**Kick-off: isolation board for the sputtering system controller**

Our sputtering systems need a circuit board, with its wiring, between the process controller and the power generator. Both are earthed, and the current between their grounds disturbs the analogue signals. Plan for 50 a year, spares included.

**Signals and supplies**
- One 0 to 10 V set-point goes out and two 0 to 10 V readings come back, at a gain of 1, with no shared ground.
- Isolation is functional, not shock protection: 100 V working, 500 V AC for a minute.
- Each side supplies +15 V, 0 V and -15 V, within 3%, at up to 60 mA a rail.
- If a side loses a supply rail, the signals it sends must read 0 V at the other side.
- Heat: 2 W at most, in still cabinet air at 10 to 45 °C.

**Fit**
- The panel has four M3 screw holes on a 66 mm square. Screws can be driven only from behind, during the build. Later the board must come off from the front by hand.
- Room for the board, not counting the cables: 90 x 90 mm, 30 mm deep.
- Controller receptacle, 250 mm away by cable: 2 x 3 ways at 5.08 mm, for size 16 male pins (1.6 mm), keyed, with two catch edges 17.3 mm apart. It has left the catalogues; these sizes come from one machine.
- Generator terminals, 200 mm away: bare wires of 0.5 to 1.5 mm².
- Wires are numbered at both ends, with digits coloured to IEC 60062.

**Service**
- The isolating components must be replaceable without soldering; pulling one takes up to 30 N.
- A 25 N tug on the controller cable must not part it.

**Cost:** 250 euros each in parts and labour, with no tooling budget.

We build control equipment. We have machining, sheet metal, plastics printing, electronics assembly and wiring benches, and suppliers for castings, mouldings, circuit boards, cable and catalogue components.

---

**What the brief asks of the hardware**

Three signals cross a gap, one out and two back. Each side also brings three supply wires, so each side has six. The mechanical loads are a 30 N pull on a component and a 25 N tug on the cable. At 50 a year without tooling money, every special piece must come straight from a file.

**Crossing the gap**

1. *Three isolation amplifiers on one board.* Ready-made rail modules are typically about 100 mm deep, and there is 30 mm. Each amplifier is an eight-legged DIP-16 with its input at one end and its output at the other.

2. *Chips across the board, one above another.* Laid end to end, three sockets take 3 x 20.3 = 61 mm. That fits a 90 mm board, but the two sides' copper would then alternate along the row. Stacked at 20 mm pitch, the chips let one barrier run down the middle, with the controller's half on the left and the generator's on the right. U1 faces the opposite way to U2 and U3, because the set-point travels the other way.

3. *Sockets with turned contacts.* Soldered chips would be cheaper but fail the service demand. Four contacts in each row stay idle between the live ends. The five gaps between contact rims add up to 5 x (2.54 - 1.8) = 3.7 mm. The two relays bridge the barrier too, so they plug into ten-way sockets of the same kind. There a single gap of 0.74 mm must do, so these sockets are bought with a rating of 100 V working and 500 V AC.

4. *Capacitors by the supply pins, fuses by the terminals.* Each chip has four 1 uF ceramics, two for the supply pins of each end. Each of the four rails has a 10 uF electrolytic and, where it enters the board, a 125 mA slow fuse, about twice the 60 mA limit. Without fuses, a short on the board could start a fire. The relay coils hang behind the fuses, so a blown one counts as a dead rail.

**Reading zero when a rail dies**

5. *Two relays, each with its coil on the sending side's rails and its contacts in the receiving side's signals.* An amplifier without one input rail may drive its output anywhere, so the contacts must ground the signal. The coil ends face the middle of the board.

6. *The set-point gets the 24 V relay.* Its coil hangs across the controller's two rails through a 6.2 V Zener diode: 30 - 6.2 = 23.8 V, at 0.2 W / 24 V = 8 mA. With one rail dead, 15 - 6.2 = 8.8 V would remain, which could hold the relay in. A MOSFET with a 22 V Zener diode at its gate therefore cuts the coil off below about 24 V from rail to rail.

7. *The readings share the 12 V relay.* An 18 V Zener diode leaves 30 - 18 = 12 V. With one rail dead, 15 V cannot pass the diode, so a dead rail needs no MOSFET. The coil draws 0.14 W / 12 V = 12 mA. The diodes and the MOSFET aren't in the model yet.

**Board outline and wire entries**

8. *FR4, 76.2 mm square and 1.6 mm thick, two copper layers.* Post holes of 5 mm on the 66 mm square keep 2.6 mm of board outside them. Lead holes are 0.2 to 0.3 mm larger than the leads, for hand insertion. The tallest part is an electrolytic, 12.5 mm above the board.

9. *A six-way screw block at each side edge, at 5 mm pitch.* The fitter can change a harness without soldering. The entries face outward, so no wire crosses the barrier.

**Off the panel by hand**

10. *Snap posts instead of screwed pillars.* Pillars would need a tool and loose screws at the front. Each post is screwed on from behind (M3), lifts the board 12 mm and holds it with one barb. Leads reach 1.2 mm below the board, so 10.8 mm of air remains.

11. *The worst pull is at the left relay.* It sits 30.2 mm above centre and 17.1 mm to the left, so in a straight pull the upper left post takes 30 x (63.2 / 66) x (50.1 / 66) = 22 N. The half-round stem sees its highest stress at the barb's root. In a 4 mm hole that would be 22 x 2.75 / 1.07 - 4.4 = 52 MPa, and sintered PA12 has about 48 MPa. The holes are therefore 5 mm and the pegs 4.8 mm: 22 N x 3.47 mm / 2.25 mm³, less 3 MPa of direct tension, is about 31 MPa. The barb itself sees about 22 x 0.8 / 0.53 + 22 / 2.8 = 41 MPa.

**A plug for a receptacle that nobody sells**

12. *The housing is ours; the pins are bought.* A mould would cost thousands of euros for 50 parts a year, so the housing is sintered in PA12. Catalogue posts would also serve, but ours need no tooling either and use the same process.

13. *Two latches, each 10 mm wide and 1.5 mm thick, with 0.8 mm hooks.* The hooks are raked so that a pull seats them. Half the tug gives about 12.5 x 2.5 / 3.4 = 9 MPa of bending at the latch root, plus 1 MPa of tension. A pinch bottoms on the body after 1.8 mm, which limits the strain.

14. *A 4 mm land in each cavity, caught between the pin's collar and its spring.* Sintered bores come out small, so cavity and land are drawn 0.05 mm under their 3.3 and 2.6 mm drills. With 0.1 mm of play over 12.5 mm of guide, a pin tip strays 0.05 + 0.1 x 14 / 12.5 = 0.16 mm.

**Harnesses that can be wired by number**

15. *Twelve 0.5 mm² wires in two braided sleeves.* About 255 mm of braid shows on the controller's side and 85 mm on the generator's. Rubber cuffs stop the braid fraying, and a cable tie locks each cuff. Push-on rings, one per digit, carry the numbers, 42 in all.

**How each piece is made**

- Board: drilled, plated, etched, masked, tinned and routed by a board supplier. It asks for no tracks in the barrier.
- Posts: sintered lying flat, so that the barb bends along the layers; the foot is then tapped.
- Plug: sintered on its side for the same reason, then drilled in line from the rear.
- Bought: chips, sockets, relays, capacitors, fuses, coil-circuit parts, terminal blocks, pins, wire, braid, cuffs, ties and markers.

**Order of assembly**

1. Glue the coil-circuit parts underneath. Insert sockets, ceramics, fuses, electrolytics and terminal blocks from above, then wave-solder and wash.
2. Push in the amplifiers, minding their notches, and the relays, minding their coil ends and coil voltages.
3. Snap the posts in from below.
4. Thread braid, cuffs and markers onto the cut wires.
5. Crimp on the pins and click them into the plug from behind.
6. Clamp the wires by number and close the ties.
7. Test gain, loss of each rail and insulation.

**Check against the brief**

| Target | Verdict |
|---|---|
| Three channels, gain 1, 0 to 10 V | To be tested |
| 100 V working, 500 V AC | The relay sockets' rating (100 V, 500 V AC) meets it; the relays' and amplifiers' ratings are to be confirmed, and finished boards to be tested |
| 60 mA a rail | To be tested; estimate under 50 mA |
| 0 V when a rail is lost | To be tested; by calculation the relays release when a +15 V or -15 V rail is dead or open. A sagging generator rail and a lost 0 V are not settled (see below) |
| 2 W, still air, 10 to 45 °C | Not shown: 1.4 W is an estimate. The coil circuits take 30 V x 20 mA = 0.6 W, so the amplifiers must stay under 1.4 W; work this out from their highest data-sheet currents before release. Rated 10 to 50 °C. Rise about 1.4 / (10 W/m²K x 0.0116 m²) = 12 K |
| M3 on 66 mm, off by hand | Threads and square met; release by hand to be tested |
| 90 x 90 x 30 mm | Met: 76.2 x 76.2 mm, and 12 + 1.6 + 12.5 = 26.1 mm deep |
| Receptacle fit | To be tested with a first housing |
| Reach 250 and 200 mm | Met: about 280 mm between the controller cuffs' centres alone; about 250 mm to the generator's wire ends |
| Bare wires of 0.5 to 1.5 mm² | Met: 0.5 mm² |
| Numbers and colours | Met: 21 rings at the board and 21 at the far ends, in IEC 60062 colours |
| Isolating components replaceable without soldering, 30 N | Amplifiers and relays plug in: met. 30 N: not shown at 45 °C, where PA12 is weaker than its 48 MPa; check the barb's 41 MPa against the warm strength, thicken it if need be, then test |
| 25 N tug | Latches hold by calculation; crimps, pin springs, terminal clamps and posts to be tested |
| 250 euros | Not costed; sintering without moulds and catalogue electronics serve it, but quotes and bench hours must be added up |

**Trade-offs and open points**

- The relays bridge the barrier. With 1.0 mm lands, their sockets' pins leave 2.54 - 1.0 = 1.54 mm on the board, and the 1.8 mm contact rims leave only 2.54 - 1.8 = 0.74 mm above it, so this is no safety barrier.
- If one generator rail only sags, to 4.5 V say, 15 + 4.5 - 18 = 1.5 V stays on the 12 V coil. That is above its 1.2 V release, so it may stay in. This is open: the coil needs a MOSFET cut-off like the set-point's, unless the buyer says that a sagging rail doesn't count as lost.
- A broken 0 V or signal wire goes unnoticed. I must ask the buyer whether 0 V counts as a rail; if so, the coil circuits must sense it too. The fuses are soldered, so changing a blown one is a bench job.
- Nothing here protects the wires ahead of the fuses, so the machine's supplies must limit the current. As a short there could otherwise start a fire, before release the supplies' short-circuit current must be checked against those wires. That needs the machine's figures, which I don't have.
- Print tolerance may let the board lift by up to about 0.25 mm.
- Post pegs and plug pins are slender. I estimate 14 N and 10 N sideways at their tips, so they need care in handling.

design.py (build123d, millimetres) builds the pieces and their assembly, and ends with product, the parts list, where each made piece names the folder of its shop programs. Its other words: bodies: what moves as one, the first standing still; joins: how the copies of a body hold; order: each copy with the way it comes from, and how far; part_of: the larger machine; in_place: wound, tied or threaded where it sits; yearly: how many are made in a year; spec: the ratings, loads, sizes and flows of such a product; harnesses: wires and cables with their ends, holds and runs, cut to length.

FILE: design.py
"""Analogue isolation board of a sputtering system, on four snap posts, with its two harnesses."""
from math import cos, radians, tan

from build123d import *


STANDING, HANGING = (Align.CENTER, Align.CENTER, Align.MIN), (Align.CENTER, Align.CENTER, Align.MAX)

# Board and posts
BOARD_SIDE, BOARD_T = 76.2, 1.6
POST_PITCH, POST_HOLE, POST_FLATS, POST_LIFT = 66, 5, 8, 12
PEG_D, PEG_TIP_D, PEG_H, PEG_FLAT = 4.8, 4.3, 9, 0.2
BARB_W, BARB_T, BARB_CATCH, BARB_FREE, BARB_LEAN, BARB_WEDGE = 2.4, 1.3, 0.8, 6, 9, 15
TONGUE_W, TONGUE_T, TONGUE_L, TONGUE_GAP = 1.4, 0.8, 0.8, 0.5
BARB_TURNS = (0, 150, 165, 195)
POST_THREAD, POST_THREAD_L, POST_DRILL, POST_DRILL_L = 3, 8, 2.5, 10  # M3 for the screws of the cabinet's panel
BOARD_TOP = POST_LIFT + BOARD_T

# Parts on the board
DIP_PITCH, DIP_ROWS = 2.54, 7.62  # JEDEC MS-001 dual in-line grid
SOCKET_L, RELAY_SOCKET_L, SOCKET_W, SOCKET_H, SOCKET_LIFT = 20.3, 12.7, 10.1, 4.2, 1.2
CUP_D, CUP_RIM_D, CUP_RIM_H, CUP_MOUTH = 1.4, 1.8, 0.2, 1
CHIP_L, CHIP_W, CHIP_T, CHIP_MIDDLE = 19.6, 6.4, 3.3, 6.5
LEG_T, LEG_SHOULDER, LEG_W, LEG_L, LEG_ROOT = 0.25, 1.4, 0.45, 3, 1.5
RELAY_L, RELAY_W, RELAY_H = 14, 9, 5.2
BEAD_L, BEAD_W, BEAD_H, BEAD_LIFT, BEAD_PITCH = 4.3, 2.4, 2.8, 1.4, 2.5
CAN_D, CAN_H, CAN_LIFT, CAN_PITCH, CAN_FACE_D = 5.2, 11.5, 1, 2, 3.6
FUSE_D, FUSE_H, FUSE_PITCH = 8.5, 8, 5.08
WAYS, WAY_PITCH = 6, 5
BLOCK_L, BLOCK_W, BLOCK_H, BLOCK_CREST, BLOCK_WAIST = WAYS * WAY_PITCH, 7.6, 12, 4.6, 7.5
DOVETAIL_W, DOVETAIL_H = 1.4, 0.5
CAGE_W, CAGE_H, ENTRY_Z, ENTRY_W = 3.8, 7.5, 5, 2.8
WELL_D, SCREW_D, SCREW_HEAD_H, SCREW_TOP = 3.5, 2.5, 2, 11.2
LEAD_D, LEAD_HOLE, RELAY_HOLE, BLOCK_PIN_D, BLOCK_HOLE, LEAD_L = 0.5, 0.8, 0.7, 1, 1.3, BOARD_T + 1.2

# Parts on the harnesses
WIRE, WIRE_D, CORE_D, WIRE_BEND = "0.5 mm2 black", 1.7, 0.9, 5
BRAID_D = 5.7  # the braid lies tight on its six wires
MARKER_L, MARKER_D, MARKER_BORE, MARKER_STEP = 3, 3.6, 1.5, 3.6  # plain rings that stretch over the wire
CUFF_L, CUFF_FLARE_D, CUFF_WAIST_D, CUFF_END_D, CUFF_WALL, CUFF_THROAT = 25, 9.8, 7.1, 7.6, 0.6, 10
TIE_W, TIE_T, TIE_HEAD, TIE_HEAD_H = 2.5, 0.9, 4.8, 4
PLUG_L, PLUG_W, PLUG_H, HOOD_L, HOOD_W, HOOD_H, HOOD_BEVEL = 24.5, 15.4, 10.5, 10.5, 16.4, 14.5, 1.5
PLUG_PITCH, PIN_D, PIN_OUT = 5.08, 1.6, 7.5  # size 16 contacts on a 0.2 inch grid
BUCKET_L, CRIMP_L, COLLAR_L, LAND_L, SPRING_L, NOSE_L, NOSE_R = 2, 5, 1.5, 4, 5, 9, 0.6  # along a pin from its wire
CRIMP_D, COLLAR_D, SHANK_D, SPRING_T, SPRING_SLIT, PIN_PLAY, END_PLAY = 1.9, 3.2, 2.5, 0.15, 0.3, 0.1, 0.3
PIN_SHOULDER = BUCKET_L + CRIMP_L + COLLAR_L
PIN_L = PIN_SHOULDER + LAND_L + SPRING_L + NOSE_L
PIN_SUNK = PLUG_L + PIN_OUT - PIN_L
CAVITY_D, CAVITY_L, LAND_D = COLLAR_D + PIN_PLAY, PIN_SUNK + PIN_SHOULDER, SHANK_D + PIN_PLAY
RELIEF_D, DRILL_STOCK = 3.6, 0.05  # cavity and land are drawn as sintered, so much under their drills
LATCH_W, LATCH_L, LATCH_T, LATCH_RAMP, LATCH_GAP, LATCH_WINDOW = 10, 15, 1.5, 4, 1.8, 3.8
PAD_L, PAD_H, HOOK_H, HOOK_RAKE, SLIT_L, SLIT_W = 4, 1, 0.8, 0.2, 2, 0.5
LUG_L, LUG_OUT = 3.5, 2

# Layout of the board: x, y and turn of each part, by its reference
CHIP_X, CHIP_YS = -DIP_PITCH / 2, [-25.2 + 20 * k for k in range(3)]
BLOCK_X, BLOCK_Y, RELAY_Y, CAN_Y = 32.6, -2.5, 30.2, -24.8
CHIPS = {f"U{k + 1}": (CHIP_X, y, 180 if k else 0) for k, y in enumerate(CHIP_YS)}
RELAYS = {"K1": (15.5, RELAY_Y, 0), "K2": (-17.1, RELAY_Y, 180)}
BLOCKS = {"J1": (-BLOCK_X, BLOCK_Y, 180), "J2": (BLOCK_X, BLOCK_Y, 0)}
CANS = {f"C{k + 1}": (x, CAN_Y, 90) for k, x in enumerate((-25.3, -18.1, 18.1, 25.3))}
FUSES = {f"F{k + 1}": (x, y, 0) for k, (x, y) in enumerate(((-21.5, 0), (-21.5, -10), (21.5, -10), (21.5, 5)))}  # each beside its rail's terminal
BEADS = {f"C{first + 2 * k}": (CHIP_X + side * steps * DIP_PITCH, y + side * DIP_ROWS, 0 if side > 0 else 180)
         for first, side, steps in ((5, -1, 4.5), (6, -1, 1.5), (11, 1, 4.5), (12, 1, 1.5)) for k, y in enumerate(CHIP_YS)}

# Wire number and net at each way of the terminal blocks
WIRES = {"J1": {"85": "AMPS_A", "86": "VOLTS_A", "3": "+15V_A", "4": "GND_A", "5": "-15V_A", "80": "SET_A"},
         "J2": {"21": "SET_B", "22": "+15V_B", "23": "GND_B", "24": "VOLTS_B", "25": "-15V_B", "26": "AMPS_B"}}
# IEC 60062 colour of each digit
DIGITS = {"0": ("Black", "#1c1c1c"), "1": ("Brown", "#6a2c22"), "2": ("Red", "#dc3038"), "3": ("Orange", "#f0683a"),
          "4": ("Yellow", "#f0c814"), "5": ("Green", "#2c7a48"), "6": ("Blue", "#1c48a8"), "8": ("Grey", "#7c7678")}


def dual_row(pins):
    """Pin places of a dual in-line part, anticlockwise from pin 1."""
    row = [((k - (pins / 2 - 1) / 2) * DIP_PITCH, -DIP_ROWS / 2) for k in range(pins // 2)]
    return row + [(-x, -y) for x, y in row]


def seats(parts):
    return [Location((x, y, BOARD_TOP), turn) for x, y, turn in parts.values()]


def facing(origin, heading, rise=0):
    """A place whose x axis has this heading and rises by this angle."""
    return Pos(origin) * Rot(Z=heading) * Rot(Y=-rise)


def ahead(place):
    return place.x_axis.direction


def along(place, distance):
    return place.position + ahead(place) * distance


SOCKET_PINS, RELAY_PINS, CHIP_LEGS = dual_row(16), dual_row(10), (1, 2, 7, 8, 9, 10, 15, 16)
BEAD_PINS, CAN_PINS, FUSE_PINS = ([(-pitch / 2, 0), (pitch / 2, 0)] for pitch in (BEAD_PITCH, CAN_PITCH, FUSE_PITCH))
BLOCK_PINS = [(0, (k - (WAYS - 1) / 2) * WAY_PITCH) for k in range(WAYS)]
TERMINALS = [seat * Pos(pin) for seat in seats(BLOCKS) for pin in BLOCK_PINS]
RELAY_SEATS = [seat * Pos(0, 0, SOCKET_H + CUP_RIM_H) for seat in seats(RELAYS)]  # on their sockets
SLOT_TURNS = (70, 45, 50, 55, 35, 45, 170, 10, 30, 175, 60, 175)
POSTS = [at * Rot(Z=turn) for at, turn in zip(GridLocations(POST_PITCH, POST_PITCH, 2, 2), BARB_TURNS)]

BOARD_CUFFS = {"J1": facing((-50, -12, 6), 97, 10), "J2": facing((62.8, -2.3, 15), 185, 5)}
END_CUFFS = {"J1": facing((63.5, 72, 5.1), 165, 6), "J2": facing((46.5, 61.5, CUFF_WAIST_D / 2 + TIE_T), 166)}
TIES = [at * Rot(X=turn) for at, turn in zip([*BOARD_CUFFS.values(), *END_CUFFS.values()], (-80, -65, 50, 35))]
BRAIDS = {"J1": [(-36, -43.5, 3), (-13, -53, 3), (25, -46.5, 3), (63, -26, 3), (89, -7.5, 3), (104, 17.5, 3), (101, 45, 3)],
          "J2": [(88, 5.5, 11), (92, 26.5, 7), (79.5, 46.5, 4.5)]}
SPLAYS = [(5, 25), (0, 25), (-12, 0), (-22, 0), (-28, 0), (-29, 0), *((turn, 5) for turn in (12, 7, 2.5, -2.5, -7, -12))]  # turn and dip
ENTRIES = {number: at * Pos(BLOCK_W / 2, 0, ENTRY_Z) * Rot(Z=turn) * Rot(Y=dip)
           for number, at, (turn, dip) in zip(WIRES["J1"] | WIRES["J2"], TERMINALS, SPLAYS)}
PLUG = facing((34.3, 75.3, 8.5), 7, -9) * Rot(X=13)
CAVITIES = [(column * PLUG_PITCH, row * PLUG_PITCH / 2) for row in (-1, 1) for column in (1, 0, -1)]
PLUG_PINS = {number: PLUG * Pos(-PIN_SUNK, *cavity) for number, cavity in zip(WIRES["J1"], CAVITIES)}
# Each free wire: its angle in the bundle, where its markers sit, and its way to the cut end
BUNDLE_END = facing((24, 62, 2.7), 180)
TAILS = {"21": (270, facing((-8, 46.5, 2), 216), [(-29, 26.5, 1), (-42, 21.5, 1), (-61.5, 10.5, 1.5), (-76, 5.5, 2)]),
         "22": (330, facing((13.5, 43, 2), 268), [(0, -8, 1), (-23.5, -34, 1), (-32.5, -39, 1)]),
         "23": (150, facing((-6, 54.5, 5), 214, -8), [(-33, 40, 1), (-43, 32, 1), (-63, 18.5, 2.5), (-79, 10.5, 3)]),
         "24": (30, facing((2, 50.5, 2), 224), [(-28, 25.5, 3), (-41, 21.5, 3), (-61.5, 11, 3.5), (-77, 7.5, 3)]),
         "25": (90, facing((-4.5, 49, 7), 215), [(-29, 27.5, 9), (-39, 24.5, 9), (-61, 14.5, 7), (-75.5, -2.5, 6)]),
         "26": (210, facing((2, 57, 2), 212), [(-17, 45, 2), (-29, 27.5, 6), (-40, 24.5, 6), (-62, 15, 4), (-77.5, 9, 3)])}
# Each row of markers: its wire's place, how far along it starts, and its digits in turn
MARKED = ([(at, PIN_SUNK + MARKER_STEP - MARKER_L, number) for number, at in PLUG_PINS.items()]
          + [(ENTRIES[number], MARKER_D / 2 * tan(radians(abs(turn) + dip)), number) for number, (turn, dip) in zip(ENTRIES, SPLAYS)]
          + [(at, 0, number[::-1]) for number, (_, at, _) in reversed(TAILS.items())])
MARKERS = [(digit, at * Pos(start + k * MARKER_STEP, 0)) for at, start, digits in MARKED for k, digit in enumerate(digits)]


def markers(digit):
    return [at for each, at in MARKERS if each == digit]


def make_board():
    with BuildPart() as board:
        with BuildSketch():
            Rectangle(BOARD_SIDE, BOARD_SIDE)
            with Locations(POSTS):
                Circle(POST_HOLE / 2, mode=Mode.SUBTRACT)
            for parts, pins, hole in ((CHIPS, SOCKET_PINS, LEAD_HOLE), (RELAYS, RELAY_PINS, RELAY_HOLE), (BEADS, BEAD_PINS, LEAD_HOLE),
                                      (CANS, CAN_PINS, LEAD_HOLE), (FUSES, FUSE_PINS, LEAD_HOLE), (BLOCKS, BLOCK_PINS, BLOCK_HOLE)):
                with Locations([Location((x, y), turn) for x, y, turn in parts.values()]), Locations(pins):
                    Circle(hole / 2, mode=Mode.SUBTRACT)
        extrude(amount=BOARD_T)
    return board.part


def make_post():
    top, root, floor = BOARD_TOP + PEG_H, BOARD_TOP + BARB_FREE, BOARD_TOP - TONGUE_L - TONGUE_GAP
    foot = Plane(facing((POST_HOLE / 2, 0, BOARD_TOP), 0, BARB_WEDGE))
    with BuildPart() as post:
        with BuildSketch():
            RegularPolygon(POST_FLATS / 2, 6, major_radius=False)
        extrude(amount=POST_LIFT)
        with BuildSketch(Plane.XZ) as peg:
            Polygon((0, POST_LIFT), (PEG_D / 2, POST_LIFT), (PEG_D / 2, root - BARB_FREE / 2), (PEG_TIP_D / 2, top), (0, top), align=None)
            fillet(peg.vertices().group_by(Axis.Y)[-1].sort_by(Axis.X)[-1], 1)
        revolve(axis=Axis.Z)
        with BuildSketch(Plane.XZ):  # open room for the barb to fold into, as far as the stem
            Polygon((PEG_FLAT, floor), (PEG_D, floor), (PEG_D, root), (0, root), align=None)
        extrude(amount=PEG_D, both=True, mode=Mode.SUBTRACT)
        with BuildSketch(foot), Locations((BARB_CATCH - BARB_T / 2, 0)):  # the barb hangs from the tip and wedges on the hole's edge
            SlotOverall(BARB_W, BARB_T, rotation=90)
        extrude(amount=PEG_H - 1, dir=Vector(0, 0, 1).rotate(Axis.Y, -BARB_LEAN))
        with BuildSketch(Plane.XY.offset(BOARD_TOP)), Locations(((PEG_D - TONGUE_T) / 2, 0)):
            SlotOverall(TONGUE_W, TONGUE_T, rotation=90)  # a tongue in the hole keeps the barb from splaying
        extrude(amount=TONGUE_L, both=True)
        Cylinder(POST_DRILL / 2, POST_DRILL_L, align=STANDING, mode=Mode.SUBTRACT)  # sintered at the tap's core size
    return post.part


def make_leads(pins, top=0):
    with BuildPart() as leads:
        with Locations((0, 0, top)), Locations(pins):
            Cylinder(LEAD_D / 2, LEAD_L + top, align=HANGING)
    return leads.part


def make_socket(pins, length):
    with BuildPart() as socket:
        with BuildSketch(Plane.XY.offset(SOCKET_LIFT)):
            Rectangle(length, SOCKET_W)
            with GridLocations(length / 2 - 1, 0, 2, 1):  # open frame
                RectangleRounded(length / 2 - 3.15, 5, 0.5, mode=Mode.SUBTRACT)
            with Locations((-length / 2, 0)):  # notch at pin 1
                Circle(1, mode=Mode.SUBTRACT)
            with Locations(pins):
                Circle(CUP_D / 2, mode=Mode.SUBTRACT)
        extrude(amount=SOCKET_H - SOCKET_LIFT)
    return socket.part


def make_socket_contacts(pins):
    with BuildPart() as contacts:
        add(make_leads(pins))
        with Locations(pins):
            Cylinder(CUP_D / 2, SOCKET_H, align=STANDING)
            with Locations((0, 0, SOCKET_H + CUP_RIM_H)):
                Cylinder(CUP_RIM_D / 2, CUP_RIM_H, align=HANGING)
                CounterBoreHole(LEAD_D / 2, CUP_MOUTH / 2, 1, LEG_L + 0.4)  # the spring clip is the narrow bore
    return contacts.part


def make_amplifier():
    with BuildPart() as chip:
        with BuildSketch(Plane.XY.offset(CHIP_MIDDLE)):
            Rectangle(CHIP_L, CHIP_W)
        extrude(amount=CHIP_T / 2, both=True, taper=7)
        with Locations((-CHIP_L / 2, 0, CHIP_MIDDLE + CHIP_T / 2)):  # notch at pin 1
            Cylinder(0.9, CHIP_T / 2, mode=Mode.SUBTRACT)
        add(make_amplifier_legs(), mode=Mode.SUBTRACT)  # moulded round the legs' roots
    return chip.part


def make_amplifier_legs():
    seat = SOCKET_H + CUP_RIM_H
    with BuildPart() as legs:
        with Locations([Location((*SOCKET_PINS[n - 1], seat), 180 * (n > 8)) for n in CHIP_LEGS]):
            Box(LEG_SHOULDER, LEG_T, CHIP_MIDDLE - seat, align=STANDING)
            Box(LEG_W, LEG_T, LEG_L, align=HANGING)
            with Locations((0, 0, CHIP_MIDDLE - seat)):
                Box(LEG_SHOULDER, LEG_ROOT, LEG_T, align=(Align.CENTER, Align.MIN, Align.MAX))
    return legs.part


def make_relay():
    with BuildPart() as relay:
        Box(RELAY_L, RELAY_W, RELAY_H, align=STANDING)
        fillet(relay.edges().filter_by_position(Axis.Z, 1, RELAY_H), 0.3)
    return relay.part


def make_ceramic_capacitor():
    with BuildPart() as bead:
        with Locations((0, 0, BEAD_LIFT + 0.5)):
            Box(BEAD_L, BEAD_W, BEAD_H, align=STANDING)
        fillet(bead.edges(), 1.1)
        with Locations((0, 0, BEAD_LIFT)), Locations(BEAD_PINS):  # the dip runs down the leads
            Cone(0.4, 0.8, 1.6, align=STANDING)
    return bead.part


def make_electrolytic_sleeve():
    with BuildPart() as sleeve:
        with BuildSketch(Plane.XZ) as wall:
            with Locations((CAN_FACE_D / 2, CAN_LIFT)):
                Rectangle((CAN_D - CAN_FACE_D) / 2, CAN_H, align=Align.MIN)
            fillet(wall.vertices().group_by(Axis.X)[-1], 0.5)
            with Locations((CAN_D / 2 + 0.4, CAN_LIFT + 1.8)):  # groove rolled onto the seal
                Circle(0.7, mode=Mode.SUBTRACT)
        revolve(axis=Axis.Z)
    return sleeve.part


def make_electrolytic_can():
    with BuildPart() as can:
        with Locations((0, 0, CAN_LIFT)):
            Cylinder(CAN_FACE_D / 2, CAN_H - 0.1, align=STANDING)
    return can.part


def make_fuse():
    with BuildPart() as fuse:
        Cylinder(FUSE_D / 2, FUSE_H, align=STANDING)
        fillet(fuse.edges().group_by(Axis.Z)[-1], 0.5)
    return fuse.part


def make_terminal_block():
    side, crest = BLOCK_W / 2, BLOCK_CREST / 2
    with BuildPart() as block:
        with BuildSketch(Plane.XZ):
            Polygon((-side, 0), (side, 0), (side, BLOCK_WAIST), (crest, BLOCK_H), (-crest, BLOCK_H), (-side, BLOCK_WAIST), align=None)
        extrude(amount=BLOCK_L / 2, both=True)
        for end, mode in ((1, Mode.ADD), (-1, Mode.SUBTRACT)):  # dovetail and groove that link blocks end to end
            with BuildSketch(), Locations((-crest, (end * BLOCK_L + DOVETAIL_H) / 2)):
                Trapezoid(DOVETAIL_W, DOVETAIL_H, 70, rotation=180)
            extrude(amount=BLOCK_WAIST, mode=mode)
        with Locations(BLOCK_PINS):
            Box(CAGE_W, CAGE_W, CAGE_H, align=STANDING, mode=Mode.SUBTRACT)
            Cylinder(WELL_D / 2, BLOCK_H, align=STANDING, mode=Mode.SUBTRACT)
            with Locations((1, 0, ENTRY_Z)):  # wire entry, closed at the back
                Box(BLOCK_W, ENTRY_W, ENTRY_W, mode=Mode.SUBTRACT)
            with Locations((-(side + crest) / 2, 0, BLOCK_WAIST)):  # probe hole
                Cylinder(0.45, BLOCK_H, align=STANDING, mode=Mode.SUBTRACT)
    return block.part


def make_terminal_cage():
    with BuildPart() as cage:
        Box(CAGE_W, CAGE_W, CAGE_H, align=STANDING)
        Cylinder(BLOCK_PIN_D / 2, LEAD_L, align=HANGING)
        with Locations((0, 0, ENTRY_Z - CORE_D / 2)):
            Box(CAGE_W, ENTRY_W, 1.4, align=STANDING, mode=Mode.SUBTRACT)
            Cylinder(SCREW_D / 2, CAGE_H, align=STANDING, mode=Mode.SUBTRACT)
    return cage.part


def make_terminal_screw():
    with BuildPart() as screw:
        with Locations((0, 0, SCREW_TOP)):
            Cylinder(WELL_D / 2 - 0.1, SCREW_HEAD_H, align=HANGING)
            Cylinder(SCREW_D / 2, SCREW_TOP - ENTRY_Z - CORE_D / 2, align=HANGING)  # its tip clamps, not a rising cage
            Box(WELL_D, 0.6, 0.8, align=HANGING, mode=Mode.SUBTRACT)
    return screw.part


def make_marker():
    with BuildPart() as marker:
        with BuildSketch(Plane.YZ):
            Circle(MARKER_D / 2)
            Circle(MARKER_BORE / 2, mode=Mode.SUBTRACT)
        extrude(amount=MARKER_L)
    return marker.part


def make_cuff(mouth_d):
    """A rubber sleeve as it sits, with its mouth stretched by the wires."""
    end, mouth, waist, tail, bore = CUFF_L / 2, mouth_d / 2, CUFF_WAIST_D / 2, CUFF_END_D / 2, BRAID_D / 2
    with BuildPart() as cuff:
        with BuildSketch():
            with BuildLine():
                Polyline((TIE_W, bore), (-end, bore), (-end, tail))
                Spline((-end, tail), (-TIE_W, waist), tangents=((1, 0), (1, 0)))
                Line((-TIE_W, waist), (TIE_W, waist))
                TangentArc((TIE_W, waist), (end, mouth), tangent=(1, 0))
                Line((end, mouth), (end, mouth - CUFF_WALL))
                TangentArc((TIE_W, bore), (end, mouth - CUFF_WALL), tangent=(1, 0))
            make_face()
        revolve(axis=Axis.X)
    return cuff.part


def make_cable_tie():
    r = CUFF_WAIST_D / 2
    with BuildPart() as tie:
        with Locations((0, 0, r)):
            Box(TIE_HEAD, TIE_HEAD, TIE_HEAD_H, align=STANDING)
            fillet(tie.edges(), 0.5)
            Box(TIE_W, TIE_T, TIE_HEAD_H + TIE_T, align=STANDING)  # the strap's clipped end
        with BuildSketch(Plane.YZ):
            Circle(r + TIE_T)
            Circle(r - 0.1, mode=Mode.SUBTRACT)  # drawn tight into the rubber
        extrude(amount=TIE_W / 2, both=True)
    return tie.part


def make_plug():
    """Built from the hood's rear face toward -x; the lower half mirrors the upper, but for the keys."""
    back, knee, tip = (Align.MAX, Align.CENTER, Align.MIN), -HOOD_L - LATCH_RAMP, -HOOD_L - LATCH_L
    hook, deck, roof = tip + PAD_L, PLUG_H / 2, HOOD_H / 2
    under, top = deck + LATCH_GAP, deck + LATCH_GAP + LATCH_T
    with BuildPart() as plug:
        Box(HOOD_L, HOOD_W, roof, align=back)
        chamfer(plug.edges().filter_by(Axis.X).group_by(Axis.Z)[-1], HOOD_BEVEL)
        Box(PLUG_L, PLUG_W, deck, align=back)
        with BuildSketch(Plane.XZ):  # latch: its raked hooks face outward, so a pull seats them, a pinch frees them, and the body stops it
            Polygon((-HOOD_L, roof), (knee, top), (hook, top), (hook + HOOK_RAKE, top + HOOK_H), (hook - HOOK_RAKE, top + HOOK_H),
                    (tip, top - 0.4), (tip, under), (knee, under), (-HOOD_L, roof - LATCH_T), align=None)
        extrude(amount=LATCH_W / 2, both=True)
        with BuildSketch(Plane.XZ), Locations((tip, under)):  # finger pad between the hooks
            Polygon((0, 0), (PAD_L + 1, 0), (PAD_L + 1, LATCH_T), (PAD_L, LATCH_T + PAD_H), (0, LATCH_T + PAD_H), align=None)
        extrude(amount=LATCH_WINDOW / 2, both=True)
        with Locations((tip + PAD_L / 2, 0, top + PAD_H)), GridLocations(PAD_L / 4, 0, 3, 1):  # grip
            Box(0.5, LATCH_WINDOW, 0.5, mode=Mode.SUBTRACT)
        with Locations((knee - 1, 0, under)):  # window
            Box(LATCH_WINDOW, LATCH_WINDOW, LATCH_T, align=back, mode=Mode.SUBTRACT)
        with BuildSketch():  # a ramped lug at each side
            with Locations((-HOOD_L - 1, HOOD_W / 2)):
                Polygon((0, -LUG_OUT), (LUG_L, -LUG_OUT), (LUG_L, 0.5), (0, LUG_OUT), align=None)
            mirror(about=Plane.XZ)
        extrude(amount=roof)
        with Locations((SLIT_L - HOOD_L, 0, deck)), GridLocations(0, LATCH_W + SLIT_W, 1, 2):  # a slit each side of the latch's root
            Box(SLIT_L, SLIT_W, roof, align=back, mode=Mode.SUBTRACT)
        mirror(about=Plane.XY)
        with Locations((-HOOD_L, 0, deck)), GridLocations(0, PLUG_W - 1, 1, 2):  # keys on one face, so that it mates one way up
            Box(PLUG_L - HOOD_L, 1, 0.7, align=back)
        with Locations(Plane.YZ), Locations(CAVITIES):  # each pin has a cavity of its own, with a lead-in and a land
            CounterSinkHole((CAVITY_D - DRILL_STOCK) / 2, CAVITY_D / 2 + 0.4, CAVITY_L)
            Hole((LAND_D - DRILL_STOCK) / 2)
        with Locations(Plane.YZ.offset(-PLUG_L)), Locations(CAVITIES):  # room for its spring and the extraction tube
            Cylinder(RELIEF_D / 2, PLUG_L - CAVITY_L - LAND_L, align=STANDING, mode=Mode.SUBTRACT)
    return plug.part


def make_plug_pin():
    """A crimp contact, from its wire toward -x. The plug's land is caught between its collar and its slit spring."""
    catch, root = -PIN_SHOULDER - LAND_L - END_PLAY, NOSE_L + 1 - PIN_L
    with BuildPart() as pin:
        with BuildSketch():
            Polygon((catch, COLLAR_D / 2), (root, SHANK_D / 2), (root, SHANK_D / 2 - SPRING_T), (catch, COLLAR_D / 2 - SPRING_T), align=None)
        revolve(axis=Axis.X)
        with Locations([Rot(X=60 * k) for k in range(3)]):
            Box(2 * PIN_L, 2 * COLLAR_D, SPRING_SLIT, mode=Mode.SUBTRACT)
        start = 0
        for d, length in ((COLLAR_D, BUCKET_L), (CRIMP_D, CRIMP_L), (COLLAR_D, COLLAR_L), (SHANK_D, LAND_L), (CRIMP_D, SPRING_L - 1),
                          (SHANK_D, 1), (PIN_D, NOSE_L)):
            with BuildSketch(Plane.YZ.offset(-start)):
                Circle(d / 2)
            extrude(amount=-length)
            start += length
        chamfer(pin.faces().filter_by(Plane.YZ).sort_by(Axis.X)[1].outer_wire().edges(), 0.3)  # leads the shank into the land
        fillet(pin.edges().sort_by(Axis.X)[0], NOSE_R)
        with Locations(Plane.YZ):  # the barrel is crimped on the core, and the bucket supports the insulation
            CounterBoreHole(CORE_D / 2, (WIRE_D + PIN_PLAY) / 2, BUCKET_L - 0.5, BUCKET_L + CRIMP_L)
    return pin.part


def dressed(start, end, *curves, **words):
    """A run of a harness that the fitter lays along these curves."""
    way = Wire(curves)
    count = max(8, round(way.length / 5))
    return {"via": [start, round(way.length, 1), *(way @ (k / count) for k in range(1, count)), end], "dressed": True, **words}


def straight(place, start, end):
    return Edge.make_line(along(place, start), along(place, end))


def sweep_to(start, start_way, end, end_way):
    """An even bend from one point and direction to another."""
    handle = (end - start).length / 3 / cos(radians(start_way.get_angle(end_way)) / 4) ** 2
    return Edge.make_bezier(start, start + start_way * handle, end - end_way * handle, end)


def fan_run(start, place, free_from, knee, end, cuff):
    """One wire from its terminal, straight through its markers to a knee, and into a cuff."""
    corner = along(place, knee)
    x, y, z = (cuff.inverse() * Pos(corner)).position
    side = ((cuff * Pos(0, y, z)).position - cuff.position).normalized()
    stations = [(corner, ahead(place))]
    if x < CUFF_THROAT + WIRE_BEND:  # from behind, it loops over the rim
        stations += [(along(cuff, CUFF_THROAT + WIRE_BEND) + side * WIRE_BEND, -side), (along(cuff, CUFF_THROAT), -ahead(cuff))]
    else:
        throat = along(cuff, CUFF_THROAT) + side * WIRE_D
        stations += [(throat, (cuff.position - throat).normalized())]
    return dressed(start, end, straight(place, free_from, knee), *(sweep_to(*a, *b) for a, b in zip(stations, stations[1:])),
                   Edge.make_line(stations[-1][0], cuff.position))


def tail_run(number):
    """One wire from the last cuff, through its markers to its cut end."""
    cuff, (angle, place, way), marked = END_CUFFS["J2"], TAILS[number], 2 * MARKER_STEP
    inside, parting = (at * Rot(X=angle) * Pos(0, WIRE_D) for at in (cuff, BUNDLE_END))
    mouth = along(inside, CUFF_L / 2)
    return dressed("end cuff", number, Edge.make_line(cuff.position, mouth), sweep_to(mouth, ahead(cuff), parting.position, ahead(parting)),
                   sweep_to(parting.position, ahead(parting), place.position, ahead(place)),
                   straight(place, 0, marked), Edge.make_spline([along(place, marked), along(place, marked + 2), *way]))


def harness(name, ref, far_ends, far_runs):
    near, far = BOARD_CUFFS[ref], END_CUFFS[ref]
    braid = Edge.make_spline([along(near, -CUFF_L / 2), *BRAIDS[ref], along(far, -CUFF_L / 2)], [-ahead(near), ahead(far)], scale=False)
    return {"name": name, "after": f"Plug pin-{WAYS}",
            "ends": {f"{ref} {n}": {"board": "Board-1", "ref": ref, "by": "screw", "out": ahead(ENTRIES[n])} for n in WIRES[ref]} | far_ends,
            # the cuffs grip the bundle at these breakouts and are carried by it
            "holds": {hold: {"at": cuff.position, "along": ahead(cuff)} for hold, cuff in (("board cuff", near), ("end cuff", far))},
            "runs": [dressed("board cuff", "end cuff", straight(near, 0, -CUFF_L / 2), braid, straight(far, -CUFF_L / 2, 0), cover="braid"),
                     *(fan_run(f"{ref} {n}", ENTRIES[n], 2, 1 + len(n) * MARKER_STEP, "board cuff", near) for n in WIRES[ref]), *far_runs],
            "wires": [[net, f"{ref} {n}.{way}", f"{n}.1", WIRE, 0.05] for way, (n, net) in enumerate(WIRES[ref].items(), 1)]}


if __name__ == "__main__":
    post, relay, relay_pins = make_post(), make_relay(), make_leads(RELAY_PINS)
    socket, contacts = make_socket(SOCKET_PINS, SOCKET_L), make_socket_contacts(SOCKET_PINS)
    relay_socket, relay_contacts = make_socket(RELAY_PINS, RELAY_SOCKET_L), make_socket_contacts(RELAY_PINS)
    amplifier, legs, fuse, fuse_leads = make_amplifier(), make_amplifier_legs(), make_fuse(), make_leads(FUSE_PINS)
    bead, bead_leads = make_ceramic_capacitor(), make_leads(BEAD_PINS, BEAD_LIFT)
    sleeve, can, can_leads = make_electrolytic_sleeve(), make_electrolytic_can(), make_leads(CAN_PINS, CAN_LIFT)
    block, cage, screw = make_terminal_block(), make_terminal_cage(), make_terminal_screw()
    board_cuff, end_cuff = make_cuff(CUFF_FLARE_D), make_cuff(CUFF_END_D)
    marker, tie, pin = make_marker(), make_cable_tie(), make_plug_pin()
    assembly = Compound(children=[
        Location((0, 0, POST_LIFT)) * make_board(),  # Board-1
        *[at * post for at in POSTS],  # Post
        *[at * socket for at in seats(CHIPS)],  # Socket
        *[at * contacts for at in seats(CHIPS)],  # Socket contacts
        *[at * amplifier for at in seats(CHIPS)],  # Amplifier
        *[at * legs for at in seats(CHIPS)],  # Amplifier legs
        *[at * relay_socket for at in seats(RELAYS)],  # Relay socket
        *[at * relay_contacts for at in seats(RELAYS)],  # Relay socket contacts
        RELAY_SEATS[0] * relay,  # Relay A-1
        RELAY_SEATS[0] * relay_pins,  # Relay A pins-1
        RELAY_SEATS[1] * relay,  # Relay B-1
        RELAY_SEATS[1] * relay_pins,  # Relay B pins-1
        *[at * bead for at in seats(BEADS)],  # Ceramic capacitor
        *[at * bead_leads for at in seats(BEADS)],  # Ceramic leads
        *[at * sleeve for at in seats(CANS)],  # Electrolytic sleeve
        *[at * can for at in seats(CANS)],  # Electrolytic can
        *[at * can_leads for at in seats(CANS)],  # Electrolytic leads
        *[at * fuse for at in seats(FUSES)],  # Fuse
        *[at * fuse_leads for at in seats(FUSES)],  # Fuse leads
        *[at * block for at in seats(BLOCKS)],  # Terminal block
        *[at * cage for at in TERMINALS],  # Terminal cage
        *[at * Rot(Z=turn) * screw for at, turn in zip(TERMINALS, SLOT_TURNS)],  # Terminal screw
        PLUG * make_plug(),  # Plug-1
        *[at * pin for at in PLUG_PINS.values()],  # Plug pin
        *[at * board_cuff for at in BOARD_CUFFS.values()],  # Board cuff
        *[at * end_cuff for at in END_CUFFS.values()],  # End cuff
        *[at * tie for at in TIES],  # Cable tie
        *[at * marker for at in markers("0")],  # Black marker
        *[at * marker for at in markers("1")],  # Brown marker
        *[at * marker for at in markers("2")],  # Red marker
        *[at * marker for at in markers("3")],  # Orange marker
        *[at * marker for at in markers("4")],  # Yellow marker
        *[at * marker for at in markers("5")],  # Green marker
        *[at * marker for at in markers("6")],  # Blue marker
        *[at * marker for at in markers("8")],  # Grey marker
    ])


def copies(name, count, first=1):
    return [f"{name}-{k}" for k in range(first, first + count)]


# Bought units that are soldered to the board, lowest first: how many, and the finish of each part, the leads last
UNITS = {"DIP-16 socket with turned contacts": (len(CHIPS), {"Socket": "black plastic", "Socket contacts": "gold"}),
         "DIP-10 socket with turned contacts, rated 100 V, 500 V AC": (len(RELAYS), {"Relay socket": "black plastic",
                                                                                    "Relay socket contacts": "gold"}),
         "dipped ceramic capacitor 1 uF 50 V": (len(BEADS), {"Ceramic capacitor": "#e8a020 plastic", "Ceramic leads": "tin"}),
         "subminiature fuse 125 mA slow, 5.08 mm pitch": (len(FUSES), {"Fuse": "#3a2420 plastic", "Fuse leads": "tin"}),
         "electrolytic capacitor 10 uF 35 V": (len(CANS), {"Electrolytic can": "aluminium", "Electrolytic sleeve": "#24206e plastic",
                                                          "Electrolytic leads": "tin"})}
BLOCK_UNIT, CHIP_UNIT = "PCB terminal block 6-way, 5 mm pitch", "isolation amplifier, eight-legged DIP-16"
RELAY_UNITS = {"Relay A": "signal relay DPDT, coil 24 V 0.2 W", "Relay B": "signal relay DPDT, coil 12 V 0.14 W"}
MARKER_STOCK = {digit: iter(copies(f"{colour} marker", len(markers(digit)))) for digit, (colour, _) in DIGITS.items()}
MARKER_ROWS = [[next(MARKER_STOCK[digit]) for digit in digits] for _, _, digits in MARKED]
CLAMP_THREAD = {"d": SCREW_D, "pitch": 0.45, "from": [0, 0, ENTRY_Z + CORE_D / 2]}

product = {
    "name": "Analogue isolation board with harnesses",
    "yearly": 50,
    "part_of": "sputtering system",
    "pieces": {
        "Board": {"folder": "board", "material": "FR4", "finish": "#128a4e plastic"},
        "Plug": {"folder": "plug", "material": "PA12", "finish": "black plastic"},
        "Post": {"folder": "post", "material": "PA12", "finish": "#e4e2d2 plastic"},
        **{f"{colour} marker": {"bought": f"push-on wire marker, soft PVC, digit {digit}", "material": "PVC", "finish": f"{shade} plastic"}
           for digit, (colour, shade) in DIGITS.items()},
        "Plug pin": {"bought": "crimp pin with retaining spring, size 16, for 0.5 mm2", "material": "brass", "finish": "gold"},
        **{name: {"bought": unit, "finish": finish} for unit, (_, parts) in UNITS.items() for name, finish in parts.items()},
        "Amplifier": {"bought": CHIP_UNIT, "finish": "#3a3634 plastic"},
        "Amplifier legs": {"bought": CHIP_UNIT, "finish": "tin"},
        **{name + part: {"bought": unit, "finish": finish} for name, unit in RELAY_UNITS.items()
           for part, finish in (("", "#2a2628 plastic"), (" pins", "tin"))},
        "Terminal block": {"bought": BLOCK_UNIT, "material": "PA6", "finish": "#dedac6 plastic"},
        "Terminal cage": {"bought": BLOCK_UNIT, "material": "brass", "finish": "tin",
                          "threads": [{"male": False, "to": [0, 0, CAGE_H], **CLAMP_THREAD}]},
        "Terminal screw": {"bought": BLOCK_UNIT, "material": "steel", "finish": "zinc steel",
                           "threads": [{"male": True, "to": [0, 0, SCREW_TOP - SCREW_HEAD_H], **CLAMP_THREAD}]},
        "Board cuff": {"bought": "rubber cable sleeve, 5 mm bore", "material": "rubber CR", "finish": "black rubber"},
        "End cuff": {"bought": "rubber cable sleeve, 5 mm bore", "material": "rubber CR", "finish": "black rubber"},
        "Cable tie": {"bought": "cable tie 2.5 mm", "material": "PA6", "finish": "black plastic"}},
    "bodies": {"frame": ["Board-1"]},
    "joins": [*([post, "Board-1", "snap"] for post in copies("Post", 4)),
              *([leads, "Board-1", "solder"] for count, parts in UNITS.values() for leads in copies(list(parts)[-1], count)),
              # spring clips grip the legs, which pull out again
              *([legs, contacts, "press"] for legs, contacts in zip(copies("Amplifier legs", 3), copies("Socket contacts", 3))),
              *([f"{name} pins-1", f"Relay socket contacts-{k}", "press"] for k, name in enumerate(RELAY_UNITS, 1)),
              *([cage, "Board-1", "solder"] for cage in copies("Terminal cage", 2 * WAYS)),
              # the cages come clipped into their blocks
              *([cage, f"Terminal block-{k // WAYS + 1}", "press"] for k, cage in enumerate(copies("Terminal cage", 2 * WAYS))),
              *([pin, "Plug-1", "snap"] for pin in copies("Plug pin", WAYS)),
              *([tie, cuff, "clamp"] for tie, cuff in zip(copies("Cable tie", 4), copies("Board cuff", 2) + copies("End cuff", 2)))],
    "order": [{"put": ["Board-1"]},  # the coils' chip parts are glued underneath and pass the wave with the rest
              *({"put": [f"{name}-{k + 1}" for name in parts], "from": [0, 0, 1], "travel": 20}
                for count, parts in UNITS.values() for k in range(count)),
              *({"put": [f"Terminal block-{k + 1}", *copies("Terminal cage", WAYS, k * WAYS + 1), *copies("Terminal screw", WAYS, k * WAYS + 1)],
                 "from": [0, 0, 1], "travel": 20} for k in range(2)),
              *({"put": [f"Amplifier-{k + 1}", f"Amplifier legs-{k + 1}"], "from": [0, 0, 1], "travel": 20} for k in range(len(CHIPS))),
              *({"put": [f"{name}-1", f"{name} pins-1"], "from": [0, 0, 1], "travel": 20} for name in RELAY_UNITS),
              *({"put": [post], "from": [0, 0, -1], "travel": 15} for post in copies("Post", 4)),
              # cuffs and markers go onto the cut wires; each pin is crimped on and clicked into the plug from behind
              {"put": copies("Board cuff", 2) + copies("End cuff", 2), "in_place": "threaded"},
              {"put": sum(MARKER_ROWS[WAYS:], []), "in_place": "threaded"},
              {"group": "loaded plug", "steps": [{"put": ["Plug-1"]}, *({"put": [pin, *row], "from": ahead(PLUG), "travel": PLUG_L + PIN_OUT}
                                                                       for pin, row in zip(copies("Plug pin", WAYS), MARKER_ROWS))]},
              {"put": ["@loaded plug"], "from": -ahead(PLUG), "travel": PLUG_L},
              # the terminal screws are then tightened on the wires
              {"put": copies("Cable tie", 4), "in_place": "tied"}],
    "harnesses": [
        harness("Controller", "J1",
                {n: {"on": "Plug-1", "drawn": pin, "by": "crimp", "at": at.position, "out": ahead(at), "fitted_in_place": True}
                 for pin, (n, at) in zip(copies("Plug pin", WAYS), PLUG_PINS.items())},
                [fan_run(n, at, 1, PIN_SUNK + len(n) * MARKER_STEP, "end cuff", END_CUFFS["J1"]) for n, at in PLUG_PINS.items()]),
        harness("Generator", "J2",
                {n: {"by": "open", "at": way[-1], "out": (Vector(way[-2]) - way[-1]).normalized()} for n, (_, _, way) in TAILS.items()},
                [tail_run(n) for n in TAILS])],
    "spec": {"volts": 30, "watts": 1.4, "range_c": [10, 50],  # each half has its own +15 V and -15 V, within 3%, from the machine
             "isolation": {"kind": "functional", "working_volts": 100, "test_volts": 500},  # between the halves: the relay sockets' rating
             "mates": [*([post, "M3"] for post in copies("Post", 4)), ["Board-1", f"holes {POST_PITCH}"],
                       ["Plug-1", "6-way receptacle, 5.08 pitch"]]},
}
